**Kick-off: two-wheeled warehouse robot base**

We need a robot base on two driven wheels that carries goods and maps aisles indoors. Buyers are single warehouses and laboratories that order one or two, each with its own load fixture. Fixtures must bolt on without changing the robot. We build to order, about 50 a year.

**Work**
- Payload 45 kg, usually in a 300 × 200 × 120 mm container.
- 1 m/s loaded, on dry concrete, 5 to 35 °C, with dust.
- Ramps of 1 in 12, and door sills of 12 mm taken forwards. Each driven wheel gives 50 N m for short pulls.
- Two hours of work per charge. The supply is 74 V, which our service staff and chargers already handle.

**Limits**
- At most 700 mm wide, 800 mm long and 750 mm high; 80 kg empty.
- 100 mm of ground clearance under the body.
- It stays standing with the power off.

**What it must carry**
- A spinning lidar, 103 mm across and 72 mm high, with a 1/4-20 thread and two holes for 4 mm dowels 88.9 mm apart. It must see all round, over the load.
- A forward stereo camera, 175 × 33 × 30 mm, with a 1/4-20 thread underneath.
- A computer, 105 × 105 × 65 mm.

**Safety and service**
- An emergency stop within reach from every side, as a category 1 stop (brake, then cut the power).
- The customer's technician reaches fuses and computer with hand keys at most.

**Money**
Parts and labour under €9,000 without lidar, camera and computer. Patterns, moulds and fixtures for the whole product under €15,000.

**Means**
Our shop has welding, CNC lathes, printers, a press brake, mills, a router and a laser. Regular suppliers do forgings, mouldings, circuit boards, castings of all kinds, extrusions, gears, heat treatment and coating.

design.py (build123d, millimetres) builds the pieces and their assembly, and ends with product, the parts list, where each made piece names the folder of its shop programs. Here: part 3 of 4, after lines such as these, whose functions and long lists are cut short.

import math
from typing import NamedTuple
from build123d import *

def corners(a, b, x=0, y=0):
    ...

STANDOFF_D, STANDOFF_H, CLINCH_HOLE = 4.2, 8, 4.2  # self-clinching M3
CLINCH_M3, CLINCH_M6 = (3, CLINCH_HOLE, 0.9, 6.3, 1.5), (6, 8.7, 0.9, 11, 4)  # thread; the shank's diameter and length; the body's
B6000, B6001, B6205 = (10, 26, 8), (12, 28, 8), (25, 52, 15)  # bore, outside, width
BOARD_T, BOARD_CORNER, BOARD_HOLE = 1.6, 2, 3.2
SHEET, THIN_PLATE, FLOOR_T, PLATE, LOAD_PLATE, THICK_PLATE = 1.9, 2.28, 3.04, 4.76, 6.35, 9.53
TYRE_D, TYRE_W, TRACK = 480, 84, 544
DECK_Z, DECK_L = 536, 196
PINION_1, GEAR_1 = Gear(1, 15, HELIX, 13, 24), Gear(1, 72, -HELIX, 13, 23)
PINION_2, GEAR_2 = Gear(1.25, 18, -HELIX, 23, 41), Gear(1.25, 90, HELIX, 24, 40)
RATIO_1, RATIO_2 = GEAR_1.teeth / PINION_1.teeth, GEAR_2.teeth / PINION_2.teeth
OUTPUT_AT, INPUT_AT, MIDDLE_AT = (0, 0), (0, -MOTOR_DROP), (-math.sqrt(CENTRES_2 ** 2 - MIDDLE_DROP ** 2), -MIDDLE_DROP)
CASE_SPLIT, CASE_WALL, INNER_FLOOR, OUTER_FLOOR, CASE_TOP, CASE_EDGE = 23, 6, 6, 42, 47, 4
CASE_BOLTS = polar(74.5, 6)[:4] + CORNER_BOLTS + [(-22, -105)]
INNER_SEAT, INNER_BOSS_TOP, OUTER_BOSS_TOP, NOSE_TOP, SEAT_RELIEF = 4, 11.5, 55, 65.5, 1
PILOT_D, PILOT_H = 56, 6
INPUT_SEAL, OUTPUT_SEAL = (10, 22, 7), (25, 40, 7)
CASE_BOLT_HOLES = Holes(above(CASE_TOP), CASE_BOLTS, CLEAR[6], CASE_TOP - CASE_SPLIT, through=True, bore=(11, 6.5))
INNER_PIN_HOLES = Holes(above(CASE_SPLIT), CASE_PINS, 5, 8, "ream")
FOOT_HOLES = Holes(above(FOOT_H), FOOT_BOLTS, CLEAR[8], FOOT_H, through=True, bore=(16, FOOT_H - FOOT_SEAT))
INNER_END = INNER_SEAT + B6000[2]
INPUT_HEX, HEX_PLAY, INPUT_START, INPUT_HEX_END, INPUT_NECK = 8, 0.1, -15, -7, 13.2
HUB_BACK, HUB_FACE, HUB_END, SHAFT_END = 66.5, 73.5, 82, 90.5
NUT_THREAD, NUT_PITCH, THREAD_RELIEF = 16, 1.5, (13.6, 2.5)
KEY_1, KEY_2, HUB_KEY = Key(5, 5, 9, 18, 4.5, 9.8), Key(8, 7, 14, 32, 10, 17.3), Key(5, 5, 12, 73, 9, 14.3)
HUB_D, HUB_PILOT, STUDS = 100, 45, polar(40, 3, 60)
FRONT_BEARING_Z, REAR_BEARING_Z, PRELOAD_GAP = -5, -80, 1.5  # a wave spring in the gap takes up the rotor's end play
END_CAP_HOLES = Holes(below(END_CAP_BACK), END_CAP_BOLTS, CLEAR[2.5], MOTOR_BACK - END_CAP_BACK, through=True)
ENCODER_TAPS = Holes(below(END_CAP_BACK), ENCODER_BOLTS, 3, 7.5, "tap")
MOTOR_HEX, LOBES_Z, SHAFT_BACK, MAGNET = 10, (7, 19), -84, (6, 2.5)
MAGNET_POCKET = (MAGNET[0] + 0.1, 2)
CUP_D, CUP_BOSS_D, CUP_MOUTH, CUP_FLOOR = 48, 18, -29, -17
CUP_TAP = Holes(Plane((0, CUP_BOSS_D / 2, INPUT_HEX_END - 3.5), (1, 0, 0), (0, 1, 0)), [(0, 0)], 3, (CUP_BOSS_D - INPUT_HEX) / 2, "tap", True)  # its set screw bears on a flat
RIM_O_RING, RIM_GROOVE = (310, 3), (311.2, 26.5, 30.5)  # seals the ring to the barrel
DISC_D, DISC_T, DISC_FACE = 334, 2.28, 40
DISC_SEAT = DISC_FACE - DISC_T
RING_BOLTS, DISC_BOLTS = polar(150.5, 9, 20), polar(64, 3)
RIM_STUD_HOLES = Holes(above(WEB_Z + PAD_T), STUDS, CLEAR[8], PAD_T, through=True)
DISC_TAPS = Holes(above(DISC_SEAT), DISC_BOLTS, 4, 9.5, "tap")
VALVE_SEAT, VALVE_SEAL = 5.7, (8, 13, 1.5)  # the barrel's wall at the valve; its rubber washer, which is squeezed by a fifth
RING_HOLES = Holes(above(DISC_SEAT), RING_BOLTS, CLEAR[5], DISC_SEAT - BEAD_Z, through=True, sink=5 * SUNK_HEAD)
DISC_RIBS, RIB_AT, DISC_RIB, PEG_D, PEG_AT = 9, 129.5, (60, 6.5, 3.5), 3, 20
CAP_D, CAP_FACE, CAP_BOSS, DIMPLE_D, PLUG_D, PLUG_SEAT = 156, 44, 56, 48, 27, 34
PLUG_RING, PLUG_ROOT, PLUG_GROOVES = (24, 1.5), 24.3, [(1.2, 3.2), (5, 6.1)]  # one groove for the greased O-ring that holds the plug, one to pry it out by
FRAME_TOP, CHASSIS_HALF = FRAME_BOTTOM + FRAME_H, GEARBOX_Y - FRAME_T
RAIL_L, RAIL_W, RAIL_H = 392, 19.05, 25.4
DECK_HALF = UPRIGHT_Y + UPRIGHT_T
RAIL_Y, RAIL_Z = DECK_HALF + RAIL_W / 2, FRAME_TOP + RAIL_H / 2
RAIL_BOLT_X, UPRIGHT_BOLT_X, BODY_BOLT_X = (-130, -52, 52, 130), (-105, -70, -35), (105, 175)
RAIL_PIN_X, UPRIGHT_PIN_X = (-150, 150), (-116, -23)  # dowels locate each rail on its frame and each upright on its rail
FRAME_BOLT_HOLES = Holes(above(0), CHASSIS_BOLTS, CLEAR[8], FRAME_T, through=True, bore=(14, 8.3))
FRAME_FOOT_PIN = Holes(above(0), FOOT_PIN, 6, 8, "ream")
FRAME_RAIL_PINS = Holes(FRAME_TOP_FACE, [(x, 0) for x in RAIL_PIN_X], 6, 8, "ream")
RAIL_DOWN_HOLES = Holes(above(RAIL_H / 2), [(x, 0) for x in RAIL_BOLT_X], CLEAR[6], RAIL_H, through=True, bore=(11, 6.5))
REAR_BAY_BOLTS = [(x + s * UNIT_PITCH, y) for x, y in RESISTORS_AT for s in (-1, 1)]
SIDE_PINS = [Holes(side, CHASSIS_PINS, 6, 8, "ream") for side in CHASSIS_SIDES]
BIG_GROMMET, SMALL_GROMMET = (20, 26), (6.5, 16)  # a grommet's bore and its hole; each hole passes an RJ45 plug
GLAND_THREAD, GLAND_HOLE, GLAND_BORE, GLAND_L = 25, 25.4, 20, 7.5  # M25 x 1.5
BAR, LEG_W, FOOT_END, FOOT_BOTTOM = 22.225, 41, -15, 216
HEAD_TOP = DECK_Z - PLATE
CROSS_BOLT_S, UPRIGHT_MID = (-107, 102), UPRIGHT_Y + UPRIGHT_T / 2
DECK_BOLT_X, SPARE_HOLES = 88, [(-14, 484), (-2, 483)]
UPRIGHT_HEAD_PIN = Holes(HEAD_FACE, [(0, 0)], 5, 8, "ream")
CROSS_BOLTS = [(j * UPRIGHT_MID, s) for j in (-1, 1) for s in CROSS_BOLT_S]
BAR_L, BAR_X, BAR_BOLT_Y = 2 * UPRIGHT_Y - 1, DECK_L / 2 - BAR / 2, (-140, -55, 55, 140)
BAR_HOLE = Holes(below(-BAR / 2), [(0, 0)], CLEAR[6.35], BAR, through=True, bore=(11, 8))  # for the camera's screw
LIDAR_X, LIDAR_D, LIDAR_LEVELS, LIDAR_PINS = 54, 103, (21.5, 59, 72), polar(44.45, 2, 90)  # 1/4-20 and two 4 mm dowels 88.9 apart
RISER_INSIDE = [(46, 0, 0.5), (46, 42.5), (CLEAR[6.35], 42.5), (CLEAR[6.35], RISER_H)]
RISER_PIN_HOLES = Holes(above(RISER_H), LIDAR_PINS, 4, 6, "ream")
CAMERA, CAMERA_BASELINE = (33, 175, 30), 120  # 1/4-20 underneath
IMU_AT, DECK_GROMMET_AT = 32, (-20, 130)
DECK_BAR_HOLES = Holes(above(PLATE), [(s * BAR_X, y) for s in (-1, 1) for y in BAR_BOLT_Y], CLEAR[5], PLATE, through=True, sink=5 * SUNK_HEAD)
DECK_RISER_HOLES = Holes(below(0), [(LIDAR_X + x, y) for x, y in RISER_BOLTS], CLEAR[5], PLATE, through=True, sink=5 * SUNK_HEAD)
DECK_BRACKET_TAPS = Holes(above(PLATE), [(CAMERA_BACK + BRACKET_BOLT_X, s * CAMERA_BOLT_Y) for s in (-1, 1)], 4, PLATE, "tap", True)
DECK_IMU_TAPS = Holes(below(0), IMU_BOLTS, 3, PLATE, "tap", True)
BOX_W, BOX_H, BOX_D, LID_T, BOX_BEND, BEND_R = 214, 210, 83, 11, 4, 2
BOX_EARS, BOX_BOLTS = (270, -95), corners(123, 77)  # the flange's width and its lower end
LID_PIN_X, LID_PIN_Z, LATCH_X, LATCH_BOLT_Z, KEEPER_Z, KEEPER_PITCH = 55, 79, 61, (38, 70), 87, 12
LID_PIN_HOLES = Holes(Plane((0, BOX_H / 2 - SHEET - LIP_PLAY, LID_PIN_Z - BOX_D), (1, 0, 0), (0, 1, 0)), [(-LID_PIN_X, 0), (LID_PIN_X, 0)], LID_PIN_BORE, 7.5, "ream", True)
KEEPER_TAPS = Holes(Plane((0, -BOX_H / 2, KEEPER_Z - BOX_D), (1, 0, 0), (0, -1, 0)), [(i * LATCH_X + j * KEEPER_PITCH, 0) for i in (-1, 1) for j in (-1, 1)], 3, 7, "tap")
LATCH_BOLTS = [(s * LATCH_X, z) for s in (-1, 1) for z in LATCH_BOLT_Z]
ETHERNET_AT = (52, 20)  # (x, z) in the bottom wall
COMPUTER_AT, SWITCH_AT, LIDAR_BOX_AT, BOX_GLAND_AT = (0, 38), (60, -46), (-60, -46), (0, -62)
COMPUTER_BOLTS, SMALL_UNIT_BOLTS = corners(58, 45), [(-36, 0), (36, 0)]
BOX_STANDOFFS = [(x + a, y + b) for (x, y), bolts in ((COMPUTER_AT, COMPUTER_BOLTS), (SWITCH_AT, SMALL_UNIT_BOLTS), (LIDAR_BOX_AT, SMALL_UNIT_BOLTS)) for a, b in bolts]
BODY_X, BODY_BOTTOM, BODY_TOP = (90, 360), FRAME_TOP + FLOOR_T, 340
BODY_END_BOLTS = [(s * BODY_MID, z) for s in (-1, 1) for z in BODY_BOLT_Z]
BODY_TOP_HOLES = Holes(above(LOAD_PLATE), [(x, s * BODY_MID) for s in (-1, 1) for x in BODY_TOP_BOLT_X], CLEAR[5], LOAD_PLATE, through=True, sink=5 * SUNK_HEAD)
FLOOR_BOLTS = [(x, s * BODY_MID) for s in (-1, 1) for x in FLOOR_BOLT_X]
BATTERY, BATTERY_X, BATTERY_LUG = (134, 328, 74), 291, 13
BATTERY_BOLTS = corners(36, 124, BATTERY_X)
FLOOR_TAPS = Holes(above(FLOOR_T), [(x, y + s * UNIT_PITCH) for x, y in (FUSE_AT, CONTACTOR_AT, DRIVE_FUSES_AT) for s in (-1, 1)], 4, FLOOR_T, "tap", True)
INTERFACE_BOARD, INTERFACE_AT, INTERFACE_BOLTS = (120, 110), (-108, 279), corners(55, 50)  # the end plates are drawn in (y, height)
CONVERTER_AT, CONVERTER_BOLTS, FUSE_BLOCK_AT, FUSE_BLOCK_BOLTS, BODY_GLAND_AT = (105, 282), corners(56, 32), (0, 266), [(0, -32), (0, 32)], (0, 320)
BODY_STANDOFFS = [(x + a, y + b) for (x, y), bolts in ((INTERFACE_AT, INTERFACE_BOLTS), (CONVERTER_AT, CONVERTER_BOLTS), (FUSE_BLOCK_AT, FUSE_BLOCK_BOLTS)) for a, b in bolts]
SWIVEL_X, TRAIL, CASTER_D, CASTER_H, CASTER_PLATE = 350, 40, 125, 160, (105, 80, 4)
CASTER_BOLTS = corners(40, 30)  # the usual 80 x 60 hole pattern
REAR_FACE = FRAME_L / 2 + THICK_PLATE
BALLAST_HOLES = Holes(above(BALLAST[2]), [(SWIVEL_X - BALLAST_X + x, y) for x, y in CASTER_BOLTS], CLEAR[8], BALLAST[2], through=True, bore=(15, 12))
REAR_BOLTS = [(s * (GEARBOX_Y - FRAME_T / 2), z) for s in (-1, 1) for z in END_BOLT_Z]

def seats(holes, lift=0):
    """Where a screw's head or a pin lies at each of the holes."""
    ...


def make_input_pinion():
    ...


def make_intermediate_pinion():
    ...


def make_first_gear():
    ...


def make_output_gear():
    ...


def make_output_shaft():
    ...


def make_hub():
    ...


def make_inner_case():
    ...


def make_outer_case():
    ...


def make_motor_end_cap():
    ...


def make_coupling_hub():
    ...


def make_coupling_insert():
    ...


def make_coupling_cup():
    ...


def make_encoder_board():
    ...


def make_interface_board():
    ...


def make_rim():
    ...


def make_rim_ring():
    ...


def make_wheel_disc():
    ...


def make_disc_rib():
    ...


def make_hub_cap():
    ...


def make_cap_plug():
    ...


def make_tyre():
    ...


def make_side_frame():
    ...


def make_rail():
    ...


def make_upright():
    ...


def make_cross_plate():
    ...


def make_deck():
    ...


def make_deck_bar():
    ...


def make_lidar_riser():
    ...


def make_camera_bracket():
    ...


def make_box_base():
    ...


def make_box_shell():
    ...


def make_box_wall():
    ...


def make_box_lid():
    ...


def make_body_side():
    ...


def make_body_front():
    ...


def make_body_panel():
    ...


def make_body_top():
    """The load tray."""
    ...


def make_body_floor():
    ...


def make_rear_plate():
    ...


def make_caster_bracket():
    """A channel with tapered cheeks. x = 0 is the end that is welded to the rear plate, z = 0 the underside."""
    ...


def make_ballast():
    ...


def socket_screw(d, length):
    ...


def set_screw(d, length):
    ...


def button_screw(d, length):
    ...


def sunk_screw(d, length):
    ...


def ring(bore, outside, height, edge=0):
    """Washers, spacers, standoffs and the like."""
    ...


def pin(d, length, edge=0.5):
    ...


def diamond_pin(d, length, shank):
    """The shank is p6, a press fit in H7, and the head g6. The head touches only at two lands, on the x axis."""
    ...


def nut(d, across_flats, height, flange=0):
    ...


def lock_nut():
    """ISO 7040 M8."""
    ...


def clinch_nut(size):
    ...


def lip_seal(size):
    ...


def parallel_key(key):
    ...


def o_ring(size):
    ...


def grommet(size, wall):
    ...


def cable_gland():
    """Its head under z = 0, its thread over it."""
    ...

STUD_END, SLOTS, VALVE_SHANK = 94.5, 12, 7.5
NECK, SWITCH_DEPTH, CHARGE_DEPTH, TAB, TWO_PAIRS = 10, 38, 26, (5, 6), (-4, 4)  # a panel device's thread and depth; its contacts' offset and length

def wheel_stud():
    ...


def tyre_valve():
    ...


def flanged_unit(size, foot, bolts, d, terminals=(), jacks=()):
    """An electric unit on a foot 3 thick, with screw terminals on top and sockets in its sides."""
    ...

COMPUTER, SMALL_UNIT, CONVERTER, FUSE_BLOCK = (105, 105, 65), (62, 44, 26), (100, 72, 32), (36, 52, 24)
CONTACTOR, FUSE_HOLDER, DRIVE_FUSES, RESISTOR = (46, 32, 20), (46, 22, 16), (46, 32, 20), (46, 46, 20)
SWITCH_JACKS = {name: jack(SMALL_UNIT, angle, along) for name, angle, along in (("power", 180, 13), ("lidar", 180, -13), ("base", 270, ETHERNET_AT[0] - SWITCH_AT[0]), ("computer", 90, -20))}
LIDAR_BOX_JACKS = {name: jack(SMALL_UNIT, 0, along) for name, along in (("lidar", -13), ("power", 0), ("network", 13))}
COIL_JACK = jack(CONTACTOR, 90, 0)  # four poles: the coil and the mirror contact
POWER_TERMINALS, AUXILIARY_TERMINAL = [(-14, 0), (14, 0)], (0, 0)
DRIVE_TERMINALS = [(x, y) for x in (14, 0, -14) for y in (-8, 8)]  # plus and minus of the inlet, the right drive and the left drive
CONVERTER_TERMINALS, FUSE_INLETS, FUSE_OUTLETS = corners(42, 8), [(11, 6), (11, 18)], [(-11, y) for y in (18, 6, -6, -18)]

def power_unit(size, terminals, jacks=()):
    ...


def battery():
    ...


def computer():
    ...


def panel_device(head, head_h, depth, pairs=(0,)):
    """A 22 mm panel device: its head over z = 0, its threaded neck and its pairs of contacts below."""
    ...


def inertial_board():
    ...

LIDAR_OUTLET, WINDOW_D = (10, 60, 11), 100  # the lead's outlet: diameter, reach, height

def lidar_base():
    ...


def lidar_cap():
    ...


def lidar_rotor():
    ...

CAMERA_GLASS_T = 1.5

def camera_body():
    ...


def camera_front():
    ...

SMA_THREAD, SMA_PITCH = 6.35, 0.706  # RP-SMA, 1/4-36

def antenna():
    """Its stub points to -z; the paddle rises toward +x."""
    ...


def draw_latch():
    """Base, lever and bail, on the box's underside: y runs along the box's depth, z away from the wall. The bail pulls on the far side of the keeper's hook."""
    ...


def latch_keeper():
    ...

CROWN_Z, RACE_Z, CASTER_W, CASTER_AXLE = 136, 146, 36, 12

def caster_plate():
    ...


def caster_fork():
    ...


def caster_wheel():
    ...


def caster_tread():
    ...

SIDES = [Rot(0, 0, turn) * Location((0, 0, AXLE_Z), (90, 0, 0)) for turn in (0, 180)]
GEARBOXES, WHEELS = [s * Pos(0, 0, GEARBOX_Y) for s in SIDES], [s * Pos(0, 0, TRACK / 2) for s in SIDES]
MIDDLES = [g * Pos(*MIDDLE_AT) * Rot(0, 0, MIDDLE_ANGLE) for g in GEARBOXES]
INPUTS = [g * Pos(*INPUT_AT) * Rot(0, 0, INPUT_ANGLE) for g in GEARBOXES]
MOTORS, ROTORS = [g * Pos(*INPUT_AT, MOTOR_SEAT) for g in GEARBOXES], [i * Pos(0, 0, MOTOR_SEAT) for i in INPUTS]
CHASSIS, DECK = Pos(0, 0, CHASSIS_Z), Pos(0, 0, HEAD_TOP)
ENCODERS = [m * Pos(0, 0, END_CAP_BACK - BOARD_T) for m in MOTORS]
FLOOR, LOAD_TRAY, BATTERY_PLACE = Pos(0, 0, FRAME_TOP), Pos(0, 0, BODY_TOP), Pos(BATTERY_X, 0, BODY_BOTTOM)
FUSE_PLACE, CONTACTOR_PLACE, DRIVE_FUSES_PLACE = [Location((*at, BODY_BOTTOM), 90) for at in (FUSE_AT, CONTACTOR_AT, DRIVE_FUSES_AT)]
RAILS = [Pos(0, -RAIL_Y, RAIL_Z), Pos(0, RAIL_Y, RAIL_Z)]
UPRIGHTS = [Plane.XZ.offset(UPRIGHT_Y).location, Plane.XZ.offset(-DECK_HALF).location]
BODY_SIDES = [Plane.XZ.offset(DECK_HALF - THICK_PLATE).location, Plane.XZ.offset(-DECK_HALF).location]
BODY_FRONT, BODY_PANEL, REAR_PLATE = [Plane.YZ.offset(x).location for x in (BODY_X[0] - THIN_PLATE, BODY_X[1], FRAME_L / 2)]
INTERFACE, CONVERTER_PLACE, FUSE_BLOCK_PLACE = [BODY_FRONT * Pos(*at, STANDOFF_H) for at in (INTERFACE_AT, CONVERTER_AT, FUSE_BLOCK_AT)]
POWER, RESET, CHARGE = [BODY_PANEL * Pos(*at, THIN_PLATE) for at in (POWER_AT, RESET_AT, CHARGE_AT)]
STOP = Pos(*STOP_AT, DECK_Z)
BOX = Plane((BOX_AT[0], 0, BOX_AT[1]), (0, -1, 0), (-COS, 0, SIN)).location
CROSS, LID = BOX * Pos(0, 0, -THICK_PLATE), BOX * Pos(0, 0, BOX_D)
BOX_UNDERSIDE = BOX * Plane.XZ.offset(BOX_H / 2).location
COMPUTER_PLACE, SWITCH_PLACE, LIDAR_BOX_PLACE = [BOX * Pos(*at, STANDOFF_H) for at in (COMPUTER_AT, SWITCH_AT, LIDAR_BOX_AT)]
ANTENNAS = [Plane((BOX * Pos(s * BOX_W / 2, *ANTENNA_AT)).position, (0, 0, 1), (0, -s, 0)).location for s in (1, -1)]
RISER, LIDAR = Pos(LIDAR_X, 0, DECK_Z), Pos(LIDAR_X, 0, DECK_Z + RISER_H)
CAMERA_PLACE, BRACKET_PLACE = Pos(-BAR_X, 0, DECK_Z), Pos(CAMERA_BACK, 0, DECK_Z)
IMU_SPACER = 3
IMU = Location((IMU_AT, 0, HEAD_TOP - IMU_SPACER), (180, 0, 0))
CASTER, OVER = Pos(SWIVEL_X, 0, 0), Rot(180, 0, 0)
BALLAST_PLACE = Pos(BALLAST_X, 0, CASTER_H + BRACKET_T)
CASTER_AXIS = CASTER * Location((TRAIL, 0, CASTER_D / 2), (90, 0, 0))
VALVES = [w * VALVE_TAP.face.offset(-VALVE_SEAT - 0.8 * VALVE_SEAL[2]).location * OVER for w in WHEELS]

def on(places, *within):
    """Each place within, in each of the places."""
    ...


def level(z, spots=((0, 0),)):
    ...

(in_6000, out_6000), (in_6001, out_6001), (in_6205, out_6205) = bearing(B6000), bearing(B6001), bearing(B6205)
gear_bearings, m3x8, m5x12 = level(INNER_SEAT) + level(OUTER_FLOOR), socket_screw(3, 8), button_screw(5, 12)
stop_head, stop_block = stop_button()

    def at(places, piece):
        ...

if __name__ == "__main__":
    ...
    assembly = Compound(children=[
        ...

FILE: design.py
        *at(on(ROTORS, *level(SHAFT_BACK + MAGNET_POCKET[1] - MAGNET[1])), pin(*MAGNET, 0.2)),  # Encoder magnet
        *at(on(MOTORS, *level(FRONT_BEARING_Z)), in_6001),  # Front bearing inner
        *at(on(MOTORS, *level(FRONT_BEARING_Z)), out_6001),  # Front bearing outer
        *at(on(MOTORS, *level(REAR_BEARING_Z)), in_6000),  # Rear bearing inner
        *at(on(MOTORS, *level(REAR_BEARING_Z)), out_6000),  # Rear bearing outer
        *at(on(MOTORS, *level(REAR_BEARING_Z - PRELOAD_GAP)), ring(20.5, B6000[1] - 0.2, PRELOAD_GAP)),  # Wave spring
        *at(MOTORS, make_motor_end_cap()),  # Motor end cap
        *at(on(MOTORS, *seats(END_CAP_HOLES)), socket_screw(2.5, 20)),  # End cap screw
        *at(ENCODERS, make_encoder_board()),  # Encoder board
        *at(on(MOTORS, *seats(ENCODER_TAPS, BOARD_T)), m3x8),  # Encoder screw
        *at(on(ROTORS, *level(LOBES_Z[0])), make_coupling_hub()),  # Coupling hub
        *at(on(INPUTS, *level(CUP_MOUTH)), make_coupling_insert()),  # Coupling insert
        *at(INPUTS, make_coupling_cup()),  # Coupling cup
        *at(on(INPUTS, *seats(CUP_TAP, -HEX_PLAY / 2)), set_screw(3, 5)),  # Cup screw

        *at(GEARBOXES, make_inner_case()),  # Inner case
        *at(GEARBOXES, make_outer_case()),  # Outer case
        *at(on(GEARBOXES, *seats(INNER_PIN_HOLES, -8)), pin(5, 16)),  # Case dowel
        *at(on(GEARBOXES, *seats(CASE_BOLT_HOLES)), socket_screw(6, 30)),  # Case screw
        *at(on(GEARBOXES, *seats(FOOT_HOLES)), socket_screw(8, 25)),  # Gearbox screw
        *at(on(GEARBOXES, *seats(FRAME_FOOT_PIN, -8)), pin(6, 16)),  # Gearbox dowel
        *at(INPUTS, make_input_pinion()),  # Input pinion
        *at(on(INPUTS, *gear_bearings), in_6000),  # Input bearing inner
        *at(on(INPUTS, *gear_bearings), out_6000),  # Input bearing outer
        *at(on(INPUTS, Pos(0, 0, INPUT_SEAL[2] - PILOT_H) * OVER), lip_seal(INPUT_SEAL)),  # Input seal
        *at(MIDDLES, make_intermediate_pinion()),  # Intermediate pinion
        *at(MIDDLES, make_first_gear()),  # First gear
        *at(MIDDLES, parallel_key(KEY_1)),  # First gear key
        *at(on(MIDDLES, *level(INNER_END)), ring(12.1, 17, GEAR_1.z0 - INNER_END)),  # Shim
        *at(on(MIDDLES, *gear_bearings), in_6001),  # Intermediate bearing inner
        *at(on(MIDDLES, *gear_bearings), out_6001),  # Intermediate bearing outer
        *at(GEARBOXES, make_output_shaft()),  # Output shaft
        *at(GEARBOXES, make_output_gear()),  # Output gear
        *at(GEARBOXES, parallel_key(KEY_2)),  # Output gear key
        *at(on(GEARBOXES, *level(GEAR_2.z1)), ring(25.1, 33, OUTER_FLOOR - GEAR_2.z1)),  # Spacer ring
        *at(on(GEARBOXES, *gear_bearings), in_6205),  # Output bearing inner
        *at(on(GEARBOXES, *gear_bearings), out_6205),  # Output bearing outer
        *at(on(GEARBOXES, *level(NOSE_TOP - OUTPUT_SEAL[2])), lip_seal(OUTPUT_SEAL)),  # Output seal

        *at(GEARBOXES, make_hub()),  # Hub
        *at(GEARBOXES, parallel_key(HUB_KEY)),  # Hub key
        *at(on(GEARBOXES, *level(HUB_END)), nut(NUT_THREAD, 24, 8, 32)),  # Hub nut
        *at(on(GEARBOXES, *level(0, STUDS)), wheel_stud()),  # Wheel stud
        *at(WHEELS, make_rim()),  # Rim
        *at(on(WHEELS, *seats(RIM_STUD_HOLES)), ring(8.4, 16, 1.6)),  # Wheel washer
        *at(on(WHEELS, *seats(RIM_STUD_HOLES, 1.6)), lock_nut()),  # Wheel nut
        *at(WHEELS, make_rim_ring()),  # Rim ring
        *at(on(WHEELS, *level(sum(RIM_GROOVE[1:]) / 2)), o_ring(RIM_O_RING)),  # Rim O-ring
        *at(on(WHEELS, *seats(RING_HOLES)), sunk_screw(5, 16)),  # Ring screw
        *at([Pos(0, s * TRACK / 2, 0) * SIDES[0] for s in (-1, 1)], make_tyre()),  # Tyre
        *at(VALVES, tyre_valve()),  # Valve
        *at(on(VALVES, OVER), ring(*VALVE_SEAL)),  # Valve seal
        *at(on(WHEELS, *level(DISC_SEAT)), make_wheel_disc()),  # Wheel disc
        *at(on(WHEELS, *[Rot(0, 0, 360 / DISC_RIBS * k) * Pos(RIB_AT, 0, DISC_FACE) for k in range(DISC_RIBS)]), make_disc_rib()),  # Disc rib
        *at(on(WHEELS, *seats(DISC_TAPS, DISC_T)), button_screw(4, 10)),  # Disc screw
        *at(WHEELS, make_hub_cap()),  # Hub cap
        *at(on(WHEELS, *level(PLUG_SEAT)), m5x12),  # Cap screw
        *at(on(WHEELS, *level(PLUG_SEAT)), make_cap_plug()),  # Cap plug
        *at(on(WHEELS, *level(PLUG_SEAT + sum(PLUG_GROOVES[0]) / 2)), o_ring(PLUG_RING)),  # Plug O-ring

        *at(GEARBOXES, make_side_frame()),  # Side frame
        *at(on(GEARBOXES, *seats(FRAME_BOLT_HOLES)), socket_screw(8, 35)),  # Frame screw
        *at(on([CHASSIS], *seats(SIDE_PINS[0], -8), *seats(SIDE_PINS[1], -8)), pin(6, 16)),  # Frame dowel
        *at(RAILS, make_rail()),  # Rail
        *at(on(GEARBOXES, *seats(FRAME_RAIL_PINS, -8)), pin(6, 16)),  # Rail dowel
        *at(on(RAILS, *seats(RAIL_DOWN_HOLES)), socket_screw(6, 30)),  # Rail screw
        *at(UPRIGHTS, make_upright()),  # Upright
        *at([Location((x, s * (DECK_HALF + RAIL_W), RAIL_Z), (90 * s, 0, 0)) for s in (-1, 1) for x in UPRIGHT_PIN_X], pin(6, 30)),  # Upright dowel
        *at(on(UPRIGHTS, *seats(UPRIGHT_HEAD_PIN, -8)), pin(5, 12)),  # Deck dowel
        *at([Location((x, s * (DECK_HALF + RAIL_W), RAIL_Z), (-90 * s, 0, 0)) for s in (-1, 1) for x in UPRIGHT_BOLT_X + BODY_BOLT_X], socket_screw(6, 30)),  # Side screw
        CROSS * make_cross_plate(),  # Cross plate-1
        *at(on([BOX], *level(0, CROSS_BOLTS)), button_screw(6, 20)),  # Cross plate screw

        *at(BODY_SIDES, make_body_side()),  # Body side
        BODY_FRONT * make_body_front(),  # Body front-1
        BODY_PANEL * make_body_panel(),  # Body panel-1
        LOAD_TRAY * make_body_top(),  # Body top-1
        *at(on([LOAD_TRAY], *seats(BODY_TOP_HOLES)), sunk_screw(5, 16)),  # Tray screw
        FLOOR * make_body_floor(),  # Body floor-1
        *at([BODY_FRONT * Pos(*spot) * OVER for spot in BODY_END_BOLTS] + on([BODY_PANEL], *level(THIN_PLATE, BODY_END_BOLTS)) + on(level(FRAME_TOP, FLOOR_BOLTS), OVER), m5x12),  # Body screw
        *at(on([BODY_FRONT], *level(0, BODY_STANDOFFS)), ring(3, STANDOFF_D, STANDOFF_H)),  # Body standoff
        INTERFACE * make_interface_board(),  # Interface board-1
        CONVERTER_PLACE * flanged_unit(CONVERTER, (122, 74), CONVERTER_BOLTS, 3, CONVERTER_TERMINALS),  # Converter-1
        FUSE_BLOCK_PLACE * flanged_unit(FUSE_BLOCK, (36, 72), FUSE_BLOCK_BOLTS, 3, FUSE_INLETS + FUSE_OUTLETS),  # Fuse block-1
        *at(on([INTERFACE], *level(BOARD_T, INTERFACE_BOLTS)) + on([CONVERTER_PLACE], *level(3, CONVERTER_BOLTS)) + on([FUSE_BLOCK_PLACE], *level(3, FUSE_BLOCK_BOLTS)), m3x8),  # Body unit screw
        BODY_FRONT * Pos(*BODY_GLAND_AT) * cable_gland(),  # Cable gland-1
        BODY_FRONT * Pos(*BODY_GLAND_AT, THIN_PLATE) * nut(GLAND_THREAD, 30, 4.5),  # Gland nut-1
        FUSE_PLACE * power_unit(FUSE_HOLDER, POWER_TERMINALS + [AUXILIARY_TERMINAL]),  # Main fuse-1
        CONTACTOR_PLACE * power_unit(CONTACTOR, POWER_TERMINALS, [COIL_JACK]),  # Contactor-1
        DRIVE_FUSES_PLACE * power_unit(DRIVE_FUSES, DRIVE_TERMINALS),  # Drive fuses-1
        *at(on([FLOOR], *seats(FLOOR_TAPS, 3)), socket_screw(4, 6)),  # Floor unit screw
        BATTERY_PLACE * battery(),  # Battery-1
        *at(level(BODY_BOTTOM + BATTERY_LUG, BATTERY_BOLTS), socket_screw(6, 25)),  # Battery screw
        *at(on(level(FRAME_TOP, BATTERY_BOLTS), OVER), clinch_nut(CLINCH_M6)),  # Battery nut
        STOP * stop_head,  # Stop button-1
        STOP * stop_block,  # Stop contacts-1
        RESET * panel_device(24, 12, SWITCH_DEPTH),  # Reset button-1
        POWER * panel_device(24, 12, SWITCH_DEPTH),  # Power switch-1
        CHARGE * panel_device(26, 14, CHARGE_DEPTH, TWO_PAIRS),  # Charge socket-1
        *at(on([POWER, RESET, CHARGE], Pos(0, 0, -THIN_PLATE) * OVER) + [STOP * Pos(0, 0, -PLATE) * OVER], nut(22, 27, 4)),  # Panel nut

        REAR_PLATE * make_rear_plate(),  # Rear plate-1
        *at(on([REAR_PLATE], *level(THICK_PLATE, REAR_BOLTS)), socket_screw(6, 25)),  # Rear plate screw
        Pos(REAR_FACE, 0, CASTER_H) * make_caster_bracket(),  # Caster bracket-1
        BALLAST_PLACE * make_ballast(),  # Ballast-1
        CASTER * caster_plate(),  # Caster plate-1
        CASTER * caster_fork(),  # Caster fork-1
        CASTER_AXIS * caster_wheel(),  # Caster wheel-1
        CASTER_AXIS * caster_tread(),  # Caster tread-1
        *at(on([BALLAST_PLACE], *seats(BALLAST_HOLES)), socket_screw(8, 50)),  # Caster screw
        *at([CASTER * Pos(*spot, CASTER_H - CASTER_PLATE[2]) * OVER for spot in CASTER_BOLTS], lock_nut()),  # Caster nut

        BOX * make_box_base(),  # Box base-1
        BOX * make_box_shell(),  # Box shell-1
        BOX * Plane.YZ.offset(-BOX_W / 2).location * make_box_wall(),  # Box wall-1
        LID * make_box_lid(),  # Box lid-1
        *at(on([BOX], *level(SHEET, BOX_BOLTS)), ring(6.4, 12, 1.6)),  # Box washer
        *at(on([BOX], *level(SHEET + 1.6, BOX_BOLTS)), button_screw(6, 12)),  # Box screw
        *at(on([LID], *seats(LID_PIN_HOLES, -7)), pin(3, 10, 0.4)),  # Lid pin
        *at(on([BOX_UNDERSIDE], Pos(-LATCH_X, 0), Pos(LATCH_X, 0)), draw_latch()),  # Latch
        *at(on([BOX_UNDERSIDE], Pos(-LATCH_X, 0), Pos(LATCH_X, 0)), latch_keeper()),  # Latch keeper
        *at(on([BOX_UNDERSIDE], *level(1.5, LATCH_BOLTS)) + on([LID], *seats(KEEPER_TAPS, 2.5)), button_screw(3, 6)),  # Latch screw
        *at([BOX_UNDERSIDE * Pos(*spot, -SHEET) * OVER for spot in LATCH_BOLTS], clinch_nut(CLINCH_M3)),  # Clinch nut
        *at(on([BOX], *level(0, BOX_STANDOFFS)), ring(3, STANDOFF_D, STANDOFF_H)),  # Box standoff
        COMPUTER_PLACE * computer(),  # Computer-1
        SWITCH_PLACE * flanged_unit(SMALL_UNIT, (80, 44), SMALL_UNIT_BOLTS, 3, jacks=SWITCH_JACKS.values()),  # Network switch-1
        LIDAR_BOX_PLACE * flanged_unit(SMALL_UNIT, (80, 44), SMALL_UNIT_BOLTS, 3, jacks=LIDAR_BOX_JACKS.values()),  # Lidar interface-1
        *at(on([BOX], *level(STANDOFF_H + 3, BOX_STANDOFFS)), m3x8),  # Box unit screw
        BOX * Pos(*BOX_GLAND_AT) * cable_gland(),  # Cable gland-2
        BOX * Pos(*BOX_GLAND_AT, SHEET) * nut(GLAND_THREAD, 30, 4.5),  # Gland nut-2
        BOX_UNDERSIDE * Pos(*ETHERNET_AT, -SHEET) * grommet(SMALL_GROMMET, SHEET),  # Ethernet grommet-1
        *at(ANTENNAS, antenna()),  # Antenna
        *at(on(ANTENNAS, Pos(0, 0, -SHEET) * OVER), nut(SMA_THREAD, 8, 2)),  # Antenna nut

        DECK * make_deck(),  # Deck-1
        *at(level(DECK_Z, corners(DECK_BOLT_X, UPRIGHT_MID)), socket_screw(8, 16)),  # Deck screw
        *at(level(HEAD_TOP - BAR / 2, [(-BAR_X, 0), (BAR_X, 0)]), make_deck_bar()),  # Deck bar
        *at(on([DECK], *seats(DECK_BAR_HOLES)), sunk_screw(5, 16)),  # Bar screw
        DECK * Pos(*DECK_GROMMET_AT) * grommet(BIG_GROMMET, PLATE),  # Deck grommet-2
        RISER * make_lidar_riser(),  # Lidar riser-1
        *at(on([DECK], *seats(DECK_RISER_HOLES)), sunk_screw(5, 16)),  # Riser screw
        RISER * seats(RISER_PIN_HOLES, -6)[0] * pin(4, 10),  # Lidar dowel-1
        RISER * seats(RISER_PIN_HOLES, -6)[1] * diamond_pin(4, 10, 6),  # Diamond pin-1
        RISER * Pos(0, 0, RISER_INSIDE[1][1]) * OVER * socket_screw(6.35, 15.9),  # Lidar screw-1
        LIDAR * lidar_base(),  # Lidar base-1
        LIDAR * Pos(0, 0, LIDAR_LEVELS[0]) * ring(WINDOW_D - 4, WINDOW_D, LIDAR_LEVELS[1] - LIDAR_LEVELS[0]),  # Lidar window-1
        LIDAR * Pos(0, 0, LIDAR_LEVELS[1]) * lidar_cap(),  # Lidar cap-1
        LIDAR * Pos(0, 0, LIDAR_LEVELS[0] + 0.6) * lidar_rotor(),  # Lidar rotor-1
        CAMERA_PLACE * camera_body(),  # Camera-1
        CAMERA_PLACE * camera_front(),  # Camera front-1
        *at([CAMERA_PLACE * Location((-CAMERA[0] / 2 + CAMERA_GLASS_T, s * CAMERA_BASELINE / 2, CAMERA[2] / 2), (0, -90, 0)) for s in (-1, 1)], pin(13, 1.2, 0.3)),  # Camera lens
        Pos(-BAR_X, 0, HEAD_TOP - BAR + BAR_HOLE.bore[1]) * OVER * socket_screw(6.35, 25.4),  # Camera screw-1
        BRACKET_PLACE * make_camera_bracket(),  # Camera bracket-1
        *at(on([DECK], *seats(DECK_BRACKET_TAPS, SHEET)), button_screw(4, 6)),  # Camera bracket screw
        IMU * inertial_board(),  # Inertial board-1
        *at(on([DECK], *seats(DECK_IMU_TAPS)), ring(3.2, 6, IMU_SPACER)),  # Inertial spacer
        *at(on([DECK], *seats(DECK_IMU_TAPS, IMU_SPACER + BOARD_T)), m3x8),  # Inertial screw
    ])

    # ---- The product ----
    ALUMINIUM, BENT, CAST, GEAR_STEEL = "aluminium 6061-T6", "aluminium 5052-H32", "aluminium A356", "case-hardening steel 16MnCr5"
    WHITE, DARK, SILVER, BLACK, GREEN = "#e6e6e8 paint", "#3c4048 paint", "aluminium", "black plastic", "#86c21c plastic"

    def made(material, finish, *names):
        return {name: {"folder": name.lower().replace(" ", "_"), "material": material, "finish": finish} for name in names}

    def standard(size, *names):
        return {name: {"bought": size, **({"finish": "zinc steel"} if size.startswith("ISO") else {})} for name in names}

    def unit(what, material, finish, grams, *threads):
        return {"bought": what, "material": material, "finish": finish, "grams": grams, **({"threads": list(threads)} if threads else {})}

    def along_z(male, d, pitch, z0, z1):
        return {"male": male, "d": d, "pitch": pitch, "from": [0, 0, z0], "to": [0, 0, z1]}

    CASTER_UNIT = "plate swivel caster 125 mm, 150 kg, double ball race, rubber on a cast iron wheel with two sealed ball bearings"
    LIDAR_UNIT = "16-channel spinning lidar with its motor, 12 V 8 W"
    CAMERA_UNIT = "stereo camera, 120 mm baseline, USB 3, 5 V 2 W"
    STOP_UNIT = "latching emergency stop switch 22 mm with a block of two normally closed contacts, 24 V 6 A"
    pieces = {
        **made(CAST, WHITE, "Chassis"),
        **made(CAST, "#8d8a84 paint", "Inner case", "Outer case"),
        **made(CAST, DARK, "Rim"),
        **made(ALUMINIUM, WHITE, "Chassis cover", "Box lid"),
        **made(ALUMINIUM, SILVER, "Side frame", "Rail", "Upright", "Cross plate", "Deck", "Deck bar"),
        **made(ALUMINIUM, DARK, "Rim ring", "Body side", "Body top"),
        **made("steel DC01", DARK, "Body floor", "Body panel"),
        **made("mild steel S235", DARK, "Rear plate", "Ballast"),
        **made(ALUMINIUM, "black anodised aluminium", "Motor housing", "Motor end cap"),
        **made(ALUMINIUM, "#1c1d20 paint", "Lidar riser"),
        **made(BENT, WHITE, "Box base", "Box shell", "Box wall"),
        **made(BENT, DARK, "Wheel disc", "Camera bracket", "Body front"),
        **made("structural steel S355", DARK, "Caster bracket"),
        **made(GEAR_STEEL, "steel", "Input pinion", "Intermediate pinion", "First gear", "Output gear"),
        **made("alloy steel 42CrMo4", "steel", "Output shaft"),
        **made("steel C45", "zinc steel", "Hub"),
        **made("steel C45", "blackened steel", "Coupling cup"),
        **made("stainless steel 303", "stainless steel", "Motor shaft"),
        **made("acetal (POM)", "white plastic", "Coupling hub"),
        **made("rubber NBR", "black rubber", "Coupling insert"),
        **made("ABS", GREEN, "Hub cap", "Cap plug"),
        **made("ABS", "#c9cdd4 plastic", "Disc rib"),
        **made("FR4", "green", "Motor board", "Encoder board", "Interface board"),
        **standard("ISO4762 M8x35", "Frame screw"),
        **standard("ISO4762 M8x25", "Gearbox screw"),
        **standard("ISO4762 M8x50", "Caster screw"),
        **standard("ISO4762 M8x20", "Cover screw"),
        **standard("ISO4762 M8x16", "Deck screw"),
        **standard("ISO4762 M6x30", "Case screw", "Rail screw", "Side screw"),
        **standard("ISO4762 M6x25", "Battery screw", "Rear plate screw"),
        **standard("ISO4762 M4x8", "Rear bay screw"),
        **standard("ISO4762 M4x6", "Floor unit screw"),
        **standard("ISO4762 M3x8", "Socket screw", "Motor board screw", "Encoder screw", "Body unit screw", "Box unit screw", "Inertial screw"),
        **standard("ISO4762 M2.5x20", "End cap screw"),
        **standard("ISO7380 M6x20", "Cross plate screw"),
        **standard("ISO7380 M6x12", "Box screw"),
        **standard("ISO7380 M5x12", "Cap screw", "Body screw"),
        **standard("ISO7380 M4x10", "Disc screw"),
        **standard("ISO7380 M4x6", "Camera bracket screw"),
        **standard("ISO7380 M3x6", "Latch screw"),
        **standard("ISO10642 M5x16", "Ring screw", "Bar screw", "Riser screw", "Tray screw"),
        **standard("ISO10642 M4x12", "Motor screw"),
        **standard("ISO4026 M3x5", "Cup screw"),
        **standard("ISO7040 M8", "Wheel nut", "Caster nut"),
        **standard("ISO7089 M8", "Wheel washer"),
        **standard("ISO7089 M6", "Box washer"),
        **standard("ISO2338 6x30", "Upright dowel"),
        **standard("ISO2338 6x16", "Gearbox dowel", "Frame dowel", "Rail dowel"),
        **standard("ISO2338 5x16", "Case dowel"),
        **standard("ISO2338 5x12", "Deck dowel"),
        **standard("ISO2338 4x10", "Lidar dowel"),
        **standard("ISO2338 3x10", "Lid pin"),
        **standard("STANDOFF M3x8", "Body standoff", "Box standoff"),
        **standard("CLINCH M3", "Clinch nut"),
        **standard("CLINCH M6", "Battery nut"),
        **standard("ORING 310x3", "Rim O-ring"),
        **standard("ORING 66x2", "Motor O-ring"),
        **standard("ORING 24x1.5", "Plug O-ring"),
        **standard("BEARING 6000", "Rear bearing inner", "Rear bearing outer", "Input bearing inner", "Input bearing outer"),
        **standard("BEARING 6001", "Front bearing inner", "Front bearing outer", "Intermediate bearing inner", "Intermediate bearing outer"),
        **standard("BEARING 6205", "Output bearing inner", "Output bearing outer"),
        "Stator": unit("stator of a frameless brushless motor 60 x 45, 74 V, 0.9 N m rated, 2.2 N m at 25 A peak, 8000 rpm, with a thermistor in its winding", "copper", "copper", 620),
        "Rotor": unit("magnet rotor of a frameless brushless motor 60 x 45", "steel", "dark grey steel", 220),
        "Encoder magnet": unit("diametrally magnetised disc magnet 6x2.5, N35H", "NdFeB", "nickel", 0.5),
        "Input seal": unit("radial shaft seal 10x22x7", "rubber NBR", "black rubber", 4),
        "Output seal": unit("radial shaft seal 25x40x7", "rubber NBR", "black rubber", 9),
        "First gear key": unit("parallel key DIN 6885 5x5x9", "steel C45", "steel", 2),
        "Output gear key": unit("parallel key DIN 6885 8x7x14", "steel C45", "steel", 5),
        "Hub key": unit("parallel key DIN 6885 5x5x12", "steel C45", "steel", 2),
        "Wave spring": unit("wave washer 0.3 thick for a 26 mm bearing seat, 2.5 free, 50 N at 1.5", "spring steel", "steel", 1),
        "Diamond pin": unit("diamond locating pin 4x10, hardened and ground, shank p6 and 6 long, head g6", "steel", "steel", 1),  # its lands stand across the line to the lidar's round dowel
        "Shim": unit("shim ring 12x17x1", "steel", "steel", 1),
        "Spacer ring": unit("shim ring 25x33x2", "steel", "steel", 6),
        "Hub nut": unit("flange lock nut M16x1.5, low", "steel", "zinc steel", 25, along_z(False, NUT_THREAD, NUT_PITCH, 0, 8)),
        "Wheel stud": unit("knurled wheel stud M8x28", "steel", "zinc steel", 14, along_z(True, 8, 1.25, HUB_FACE + 2, STUD_END)),
        "Tyre": unit("tubeless pneumatic tyre 85/85-13, 480 mm, run at 1 bar", "rubber NR", "black rubber", 1900),
        "Valve": unit("screw-in tyre valve M8 with cap", "brass", "black rubber", 12, along_z(True, 8, 1.25, 0, -VALVE_SHANK)),
        "Valve seal": unit("rubber washer 8x13x1.5", "rubber EPDM", "black rubber", 0.2),
        "Battery": unit("LiFePO4 battery pack 73.6 V 380 Wh, 60 A peak, with protection board and thermistor, CAN link for charge, current and temperature, and sleeved lugs", "PC-ABS V0", BLACK, 5000),
        "Braking resistor": unit("aluminium-clad braking resistor 10 ohm, 100 W, 2 kJ pulse", "aluminium", SILVER, 115),
        "Contactor": unit("DC contactor 100 V 60 A with mirror contact, coil 12 V 2 W", "PBT-GF30 V0", BLACK, 110),
        "Main fuse": unit("fuse holder with a bolt-in fuse 40 A and a blade fuse 5 A, 125 V DC", "PBT-GF30 V0", BLACK, 45),
        "Drive fuses": unit("fuse holder with return bar and two slow fuses 15 A, 125 V DC", "PBT-GF30 V0", BLACK, 60),
        "Converter": unit("isolated DC-DC converter 74 V to 12 V, 150 W, with input fuse", "aluminium", SILVER, 480),
        "Fuse block": unit("fuse block with return bar, four two-pole outlets and blade fuses 5 A, 1 A, 3 A and 2 A", "PBT-GF30 V0", BLACK, 70),

        "Stop button": unit(STOP_UNIT, "PA6", "red plastic", 35, along_z(True, 22, 1, 0, -NECK)),
        "Stop contacts": unit(STOP_UNIT, "PA6", "grey plastic", 20),
        "Reset button": unit("push button 22 mm, normally open, 24 V 3 A", "PA6", "blue plastic", 35, along_z(True, 22, 1, 0, -NECK)),
        "Power switch": unit("power switch 22 mm, 110 V DC 6 A", "PA6", BLACK, 45, along_z(True, 22, 1, 0, -NECK)),
        "Charge socket": unit("keyed four-pole charge socket 22 mm with cap, 100 V 7 A", "PA6", BLACK, 30, along_z(True, 22, 1, 0, -NECK)),
        "Panel nut": unit("panel nut M22x1", "brass", "nickel", 8, along_z(False, 22, 1, 0, 4)),
        "Ethernet socket": unit("RJ45 coupler, right angle, flanged", "zinc", "#77746a paint", 45),
        "Ethernet plug": unit("right-angle RJ45 plug with boot", "PC", BLACK, 6),
        "Computer": unit("embedded GPU computer with fan, 12 V 30 W", "aluminium", "#2b2c2f paint", 1400),
        "Network switch": unit("5-port Ethernet switch 12 V 3 W", "aluminium", "#2b2c2f paint", 140),
        "Lidar interface": unit("lidar interface box 12 V", "ABS", BLACK, 110),
        "Antenna": unit("hinged Wi-Fi paddle antenna on an RP-SMA bulkhead jack", "brass", "#45434a plastic", 25, along_z(True, SMA_THREAD, SMA_PITCH, 0, -8)),
        "Antenna nut": unit("bulkhead nut 1/4-36", "brass", "nickel", 0.5, along_z(False, SMA_THREAD, SMA_PITCH, 0, 2)),
        "Latch": unit("adjustable draw latch with keeper", "stainless steel 304", "stainless steel", 28),
        "Latch keeper": unit("adjustable draw latch with keeper", "stainless steel 304", "stainless steel", 4),
        "Deck grommet": unit("rubber grommet 20 mm for 4.8 mm plate", "rubber EPDM", "black rubber", 3),
        "Cable gland": unit("split cable gland M25x1.5 with multi-hole insert and strain relief", "PA6", BLACK, 12, along_z(True, GLAND_THREAD, 1.5, 0, GLAND_L)),
        "Gland nut": unit("gland lock nut M25x1.5", "PA6", BLACK, 2, along_z(False, GLAND_THREAD, 1.5, 0, 4.5)),
        "Ethernet grommet": unit("split rubber grommet 6.5 mm for a 16 mm hole in 2 mm sheet", "rubber EPDM", "black rubber", 1),
        "Caster plate": unit(CASTER_UNIT, "steel", "zinc steel", 480),
        "Caster fork": unit(CASTER_UNIT, "steel", "zinc steel", 560),
        "Caster wheel": unit(CASTER_UNIT, "cast iron", "grey paint", 1130),
        "Caster tread": unit(CASTER_UNIT, "rubber", "black rubber", 170),
        "Lidar base": unit(LIDAR_UNIT, "aluminium", "#b4b7c0 paint", 370, along_z(False, 6.35, 1.27, 0, 8)),
        "Lidar window": unit(LIDAR_UNIT, "PC", "#141a18 plastic", 30),
        "Lidar cap": unit(LIDAR_UNIT, "aluminium", "#b4b7c0 paint", 130),
        "Lidar rotor": unit(LIDAR_UNIT, "aluminium", BLACK, 300),
        "Lidar screw": unit("socket cap screw 1/4-20 x 5/8", "steel", "steel", 6, along_z(True, 6.35, 1.27, 0, -15.9)),
        "Camera": unit(CAMERA_UNIT, "aluminium", SILVER, 148, along_z(False, 6.35, 1.27, 0, 9)),
        "Camera front": unit(CAMERA_UNIT, "acrylic", "#333130 plastic", 10),
        "Camera lens": unit(CAMERA_UNIT, "glass", "#0a0c0a plastic", 1),
        "Camera screw": unit("socket cap screw 1/4-20 x 1", "steel", "steel", 8, along_z(True, 6.35, 1.27, 0, -25.4)),
        "Inertial board": unit("six-axis inertial sensor module, I2C, 3.3 V", "FR4", "#1d3f8f plastic", 4),
        "Inertial spacer": unit("spacer M3 6x3", "aluminium", SILVER, 0.2),
    }

    SIDE_NAMES = ("left", "right")

    def copies(name, count, first=1):
        return [f"{name}-{first + k}" for k in range(count)]

    def of(side, *items):
        """The copies on one side. An item is a name, or a name and how many each side has."""
        return [copy for item in items for name, count in [(item, 1) if isinstance(item, str) else item] for copy in copies(name, count, side * count + 1)]

    def where(place, x=0, y=0, z=0):
        return [round(v, 3) for v in (place * Pos(x, y, z)).position]

    def way(place, x=0, y=0, z=0):
        return [round(v, 5) for v in (place * Pos(x, y, z)).position - place.position]

    def put(names, direction=None, travel=60, **more):
        return {"put": [names] if isinstance(names, str) else names, **({"from": list(direction), "travel": travel} if direction else {}), **more}

    def group(name, *steps):
        return {"group": name, "steps": list(steps)}

    bodies, joints, couples, drives, joins = {"chassis": ["Chassis-1"]}, [], [], [], []
    for k, name in enumerate(SIDE_NAMES):
        bodies[f"{name} wheel"] = of(k, "Output shaft", "Output gear", "Output gear key", "Spacer ring", ("Output bearing inner", 2), "Hub", "Hub key", "Hub nut", ("Wheel stud", 3), "Rim", ("Wheel washer", 3),
                                     ("Wheel nut", 3), "Rim ring", "Rim O-ring", ("Ring screw", len(RING_BOLTS)), "Tyre", "Valve", "Valve seal", "Wheel disc", ("Disc rib", DISC_RIBS), ("Disc screw", 3),
                                     "Hub cap", "Cap screw", "Cap plug", "Plug O-ring")
        bodies[f"{name} intermediate"] = of(k, "Intermediate pinion", "First gear", "First gear key", "Shim", ("Intermediate bearing inner", 2))
        bodies[f"{name} rotor"] = of(k, "Motor shaft", "Rotor", "Encoder magnet", "Front bearing inner", "Rear bearing inner", "Coupling hub", "Coupling insert", "Coupling cup", "Cup screw", "Input pinion", ("Input bearing inner", 2))
        joints += [{"name": f"{name} {shaft}", "type": "hinge", "on": "chassis", "moves": f"{name} {shaft}", "at": where(place[k], z=CASE_SPLIT), "axis": [0, -1, 0]}
                   for shaft, place in (("wheel", GEARBOXES), ("intermediate", MIDDLES), ("rotor", INPUTS))]
        couples += [{"follows": f"{name} intermediate", "drive": f"{name} wheel", "ratio": -RATIO_2, "between": of(k, "Intermediate pinion", "Output gear")},
                    {"follows": f"{name} rotor", "drive": f"{name} intermediate", "ratio": -RATIO_1, "between": of(k, "Input pinion", "First gear")}]
        # 0.9 and 2.2 N m at the motor, 24 to 1, 95 % efficient; 320 rpm at the wheel. The drives brake electrically, and have no friction brake.
        # The motor boards hold the robot to the caster's 4 km/h, and cap at the rated 20 N m the torque that lifts the caster (braking, or starting in reverse).
        drives.append({"joint": f"{name} wheel", "by": of(k, "Stator", "Rotor"), "rated": 20, "peak": 50, "speed": 1920, "brake": False})
        joins += [of(k, a, b) + [how] for a, b, how in (
            ("Stator", "Motor housing", "glue"), ("Rotor", "Motor shaft", "glue"), ("Encoder magnet", "Motor shaft", "glue"),
            ("Coupling hub", "Motor shaft", "press"),  # the hexagon drives it; the shaft's shoulder and the cup's floor shut it in
            ("First gear", "Intermediate pinion", "press"), ("Output gear", "Output shaft", "press"), ("Front bearing inner", "Motor shaft", "press"), ("Rear bearing inner", "Motor shaft", "press"),
            ("Input seal", "Inner case", "press"), ("Output seal", "Outer case", "press"),  # their rubber jackets are 0.2 over the size drawn
            ("Gearbox dowel", "Side frame", "press"), ("Deck dowel", "Upright", "press"),  # all dowels are m6 in H7, and drawn at their nominal size
            ("Tyre", "Rim", "press"), ("Tyre", "Rim ring", "press"),  # its wired beads wedge on the tapered seats
            ("Motor O-ring", "Motor housing", "press"), ("Rim O-ring", "Rim", "press"), ("Plug O-ring", "Cap plug", "press"), ("Plug O-ring", "Hub cap", "press"))]  # stretched into grooves and squeezed by 10 to 20 %
        joins += [[copy, *of(k, host), how] for many, host, how in (
            (("Wheel stud", 3), "Hub", "press"), (("Disc rib", DISC_RIBS), "Wheel disc", "glue"), (("Case dowel", 2), "Inner case", "press"),
            (("Rail dowel", 2), "Side frame", "press"), (("Upright dowel", 2), "Rail", "press"), (("Input bearing inner", 2), "Input pinion", "press"),
            (("Intermediate bearing inner", 2), "Intermediate pinion", "press"), (("Output bearing inner", 2), "Output shaft", "press")) for copy in of(k, many)]
    joins += [[copy, host, "press"] for name, count, host in (
        ("Frame dowel", 4, "Chassis-1"), ("Lidar dowel", 1, "Lidar riser-1"), ("Diamond pin", 1, "Lidar riser-1"), ("Clinch nut", 4, "Box base-1"), ("Box standoff", len(BOX_STANDOFFS), "Box base-1"),
        ("Body standoff", len(BODY_STANDOFFS), "Body front-1"), ("Battery nut", 4, "Body floor-1"), ("Lid pin", 2, "Box lid-1")) for copy in copies(name, count)]
    joins += [["Box shell-1", "Box base-1", "weld"], ["Box wall-1", "Box base-1", "weld"], ["Box wall-1", "Box shell-1", "weld"],  # TIG
              ["Caster bracket-1", "Rear plate-1", "weld"],  # MIG, 5 mm fillets on both sides
              ["Ethernet plug-1", "Ethernet socket-1", "snap"],
              ["Caster tread-1", "Caster wheel-1", "glue"]]  # its maker vulcanises it onto the iron
    # Screws go in with medium thread locker, which also seals those that pass through the chassis' walls.
    # The gear cases are packed with grease; their split is closed on liquid sealant, the chassis cover on a film of grease.
    bodies.update({"caster fork": ["Caster fork-1"], "caster wheel": ["Caster wheel-1", "Caster tread-1"], "lidar rotor": ["Lidar rotor-1"]})
    joints += [{"name": "caster swivel", "type": "hinge", "on": "chassis", "moves": "caster fork", "at": where(CASTER, z=RACE_Z), "axis": [0, 0, 1]},
               {"name": "caster wheel", "type": "hinge", "on": "caster fork", "moves": "caster wheel", "at": where(CASTER_AXIS), "axis": [0, -1, 0]},
               {"name": "lidar rotor", "type": "hinge", "on": "chassis", "moves": "lidar rotor", "at": where(LIDAR, z=LIDAR_LEVELS[0]), "axis": [0, 0, 1]}]
    drives.append({"joint": "lidar rotor", "by": ["Lidar base-1", "Lidar rotor-1"], "rated": 0.02, "peak": 0.05, "speed": 7200, "brake": False})

    TOP, UNDER, FORE, AFT = (0, 0, 1), (0, 0, -1), (-1, 0, 0), (1, 0, 0)
    OUT, IN = [(0, -1, 0), (0, 1, 0)], [(0, 1, 0), (0, -1, 0)]
    BOX_FRONT, BOX_BACK, BOX_UP, BOX_DOWN = way(BOX, z=1), way(BOX, z=-1), way(BOX, y=1), way(BOX, y=-1)

    def bearing_copies(k, name, which=None):
        return [of(k, (f"{name} bearing {part}", 1 if which is None else 2))[which or 0] for part in ("inner", "outer")]

    def motor_steps(k):
        name, out, inward = SIDE_NAMES[k], OUT[k], IN[k]
        return [
            group(f"{name} rotor", put(of(k, "Motor shaft")), put(of(k, "Rotor"), inward, 80), put(of(k, "Encoder magnet"), inward, 10),
                  put(bearing_copies(k, "Front"), out, 30), put(bearing_copies(k, "Rear"), inward, 20)),
            # The hub is pressed on before the encoder board covers the shaft's rear end: a tube backs the shaft there, so the wave spring takes none of the force.
            group(f"{name} motor", put(of(k, "Motor housing")), put(of(k, "Stator"), inward, 80), put(f"@{name} rotor", inward, 110), put(of(k, "Wave spring"), inward, 15),
                  put(of(k, "Motor end cap"), inward, 25), put(of(k, ("End cap screw", 4)), inward, 25), put(of(k, "Coupling hub"), out, 20),
                  put(of(k, "Encoder board"), inward, 20), put(of(k, ("Encoder screw", 2)), inward, 15), put(of(k, "Motor O-ring"), inward, 100)),
            put(f"@{name} motor", out, 120), put(of(k, ("Motor screw", 3)), out, 20)]

    def frame_steps(k):
        out = OUT[k]
        return [put(of(k, ("Frame dowel", 2)), out, 20), put(of(k, "Side frame"), out), put(of(k, ("Frame screw", 4)), out), put(of(k, ("Rail dowel", 2)), TOP, 20),
                group(f"{SIDE_NAMES[k]} rail", put(of(k, "Rail")), put(of(k, ("Upright dowel", 2)), IN[k], 35)), put(f"@{SIDE_NAMES[k]} rail", TOP), put(of(k, ("Rail screw", 4)), TOP),
                put(of(k, "Upright"), IN[k], 20), put(of(k, ("Side screw", 5))[:3], out, 40), put(of(k, "Deck dowel"), TOP, 15)]

    def gearbox_steps(k):
        name, out, inward, gears = SIDE_NAMES[k], OUT[k], IN[k], GEARBOXES[k]

        def away(shaft):
            return way(gears, *(Vector(shaft) - Vector(MIDDLE_AT)).normalized())

        return [
            group(f"{name} intermediate", put(of(k, "Intermediate pinion")), put(of(k, "First gear key"), way(MIDDLES[k], x=1), 20), put(of(k, "First gear"), inward, 30), put(of(k, "Shim"), inward, 20),
                  put(bearing_copies(k, "Intermediate", 0), inward, 20), put(bearing_copies(k, "Intermediate", 1), out, 20)),
            group(f"{name} input", put(of(k, "Input pinion")), put(bearing_copies(k, "Input", 0), inward, 35), put(bearing_copies(k, "Input", 1), out, 20)),
            group(f"{name} output", put(of(k, "Output shaft")), put(of(k, "Output gear key"), way(gears, x=1), 20), put(of(k, "Output gear"), out, 80), put(of(k, "Spacer ring"), out),
                  put(bearing_copies(k, "Output", 0), inward, 25), put(bearing_copies(k, "Output", 1), out)),
            # Every bearing is pressed on by its inner ring at the bench. The three shafts are meshed from the side, and slide into the case together.
            group(f"{name} gears", put(f"@{name} intermediate"), put(f"@{name} output", away(OUTPUT_AT), 30), put(f"@{name} input", away(INPUT_AT), 20)),
            group(f"{name} gearbox", put(of(k, "Inner case")), put(f"@{name} gears", out, 60), put(of(k, ("Case dowel", 2)), out, 20), put(of(k, "Outer case"), out, 80), put(of(k, ("Case screw", len(CASE_BOLTS))), out, 40),
                  put(of(k, "Input seal"), inward, 25), put(of(k, "Output seal"), out, 40), put(of(k, "Coupling cup"), inward, 20), put(of(k, "Cup screw"), way(INPUTS[k], y=1), 10)),
            put(of(k, "Coupling insert"), out, 50), put(of(k, "Gearbox dowel"), out, 20), put(f"@{name} gearbox", out), put(of(k, ("Gearbox screw", 4)), out)]

    def wheel_steps(k):
        name, out, inward = SIDE_NAMES[k], OUT[k], IN[k]
        return [
            group(f"{name} hub", put(of(k, "Hub")), put(of(k, ("Wheel stud", 3)), inward, 35)),
            put(of(k, "Hub key"), way(GEARBOXES[k], x=1), 20), put(f"@{name} hub", out, 35), put(of(k, "Hub nut"), out, 15),
            group(f"{name} wheel", put(of(k, "Rim")), put(of(k, "Valve seal"), UNDER, 15), put(of(k, "Valve"), UNDER, 15), put(of(k, "Tyre"), out, 100),
                  put(of(k, "Rim O-ring"), out, 25), put(of(k, "Rim ring"), out, 20), put(of(k, ("Ring screw", len(RING_BOLTS))), out, 25)),
            put(f"@{name} wheel", out, 90), put(of(k, ("Wheel washer", 3)), out, 25), put(of(k, ("Wheel nut", 3)), out, 25),
            group(f"{name} disc", put(of(k, "Wheel disc")), put(of(k, ("Disc rib", DISC_RIBS)), out, 10)),
            put(f"@{name} disc", out, 20), put(of(k, ("Disc screw", 3)), out, 20), put(of(k, "Hub cap"), out, 20), put(of(k, "Cap screw"), out, 25),
            group(f"{name} plug", put(of(k, "Cap plug")), put(of(k, "Plug O-ring"), inward, 10)), put(f"@{name} plug", out, 15)]

    order = [
        put("Chassis-1"), *motor_steps(0), *motor_steps(1),
        put(copies("Motor board", 2) + copies("Braking resistor", 2), TOP), put(copies("Motor board screw", 8) + copies("Rear bay screw", len(REAR_BAY_BOLTS)), TOP),
        group("cover", put("Chassis cover-1"), put("Deck grommet-1", TOP, 15), put("Ethernet socket-1", TOP, 20), put(copies("Socket screw", 2), TOP)),
        put("@cover", TOP, 20), put(copies("Cover screw", 8), TOP, 30),
        *frame_steps(0), *frame_steps(1),
        group("caster", put("Rear plate-1"), put("Caster bracket-1", AFT, 20), put("Ballast-1", TOP), put(["Caster plate-1", "Caster fork-1", "Caster wheel-1", "Caster tread-1"], UNDER, 20), put(copies("Caster screw", 4), TOP),
              *[put(f"Caster nut-{k + 1}", path=[[0, 0, -14], [0, 2 * y, 0]]) for k, (_, y) in enumerate(CASTER_BOLTS)]),
        put("@caster", AFT, 20), put(copies("Rear plate screw", 4), AFT, 35),
        group("floor", put("Body floor-1"), put(copies("Battery nut", 4), UNDER, 15), put(["Main fuse-1", "Contactor-1", "Drive fuses-1"], TOP, 20), put(copies("Floor unit screw", 6), TOP, 30)),
        put("@floor", TOP), put(copies("Body side", 2), TOP), *[put(of(k, ("Side screw", 5))[3:], OUT[k], 40) for k in (0, 1)], put(copies("Body screw", 4, 9), UNDER, 20),
        group("body front", put("Body front-1"), put(copies("Body standoff", len(BODY_STANDOFFS)), FORE, 15), put("Cable gland-1", FORE, 15), put("Gland nut-1", AFT, 15),
              put(["Interface board-1", "Converter-1", "Fuse block-1"], AFT, 20), put(copies("Body unit screw", len(BODY_STANDOFFS)), AFT, 45)),
        put("@body front", TOP, 140), put(copies("Body screw", 4), FORE, 20),
        *gearbox_steps(0), *gearbox_steps(1),
        *wheel_steps(0), *wheel_steps(1),
        put("Cross plate-1", path=[way(BOX, z=2), way(BOX, y=15), way(BOX, z=30)]), put(copies("Cross plate screw", 4), BOX_FRONT, 30),
        group("lid", put("Box lid-1"), put(copies("Lid pin", 2), BOX_UP, 15)),
        group("box", put("Box base-1"), put("Box shell-1", BOX_FRONT, 100), put("Box wall-1", OUT[1], 40), put(copies("Box standoff", len(BOX_STANDOFFS)), BOX_BACK, 15), put(copies("Clinch nut", 4), BOX_UP, 15),
              put("Cable gland-2", BOX_BACK, 15), put("Gland nut-2", BOX_FRONT, 15), put("Ethernet grommet-1", BOX_DOWN, 15),
              *[put(of(k, "Antenna"), OUT[k], 15) for k in (0, 1)], *[put(of(k, "Antenna nut"), IN[k], 12) for k in (0, 1)],
              put(["Computer-1", "Network switch-1", "Lidar interface-1"], BOX_FRONT, 90), put(copies("Box unit screw", len(BOX_STANDOFFS)), BOX_FRONT, 90),
              put("@lid", turn={"at": where(LID, y=BOX_H / 2), "axis": way(BOX, x=1), "angle": -3}, path=[way(BOX, y=-4), way(BOX, z=30)]),
              put(["Latch-1", "Latch keeper-1"], BOX_DOWN, 20), put(["Latch-2", "Latch keeper-2"], BOX_DOWN, 20),
              put(copies("Latch screw", 8), BOX_DOWN, 25)),
        put("@box", BOX_FRONT, 30), put(copies("Box washer", 4), BOX_FRONT, 15), put(copies("Box screw", 4), BOX_FRONT, 20), put("Ethernet plug-1", TOP, 15),
        group("lidar", put("Lidar riser-1"), put(["Lidar dowel-1", "Diamond pin-1"], TOP, 15), put(["Lidar base-1", "Lidar window-1", "Lidar cap-1", "Lidar rotor-1"], TOP, 15), put("Lidar screw-1", UNDER, 70)),
        group("deck", put("Deck-1"), put("Deck grommet-2", TOP, 15), put(["Stop button-1", "Stop contacts-1"], TOP), put("Panel nut-4", UNDER),
              put("@lidar", TOP, 15), put(copies("Riser screw", 4), UNDER, 25), put(copies("Inertial spacer", 4), UNDER, 10), put("Inertial board-1", UNDER, 10),
              put(copies("Inertial screw", 4), UNDER, 15), put(copies("Deck bar", 2), UNDER, 15), put(copies("Bar screw", 8), TOP, 20), put(["Camera-1", "Camera front-1", "Camera lens-1", "Camera lens-2"], TOP, 15),
              put("Camera screw-1", UNDER, 40), put("Camera bracket-1", TOP, 35), put(copies("Camera bracket screw", 2), TOP, 15)),
        put("@deck", TOP, 40), put(copies("Deck screw", 4), TOP, 25),
        put("Battery-1", TOP, 130), put(copies("Battery screw", 4), TOP, 90),
        group("panel", put("Body panel-1"), put(["Power switch-1", "Reset button-1", "Charge socket-1"], AFT), put(copies("Panel nut", 3), FORE)),
        put("@panel", AFT), put(copies("Body screw", 4, 5), AFT, 20), put("Body top-1", AFT, 280), put(copies("Tray screw", 6), TOP, 20)]
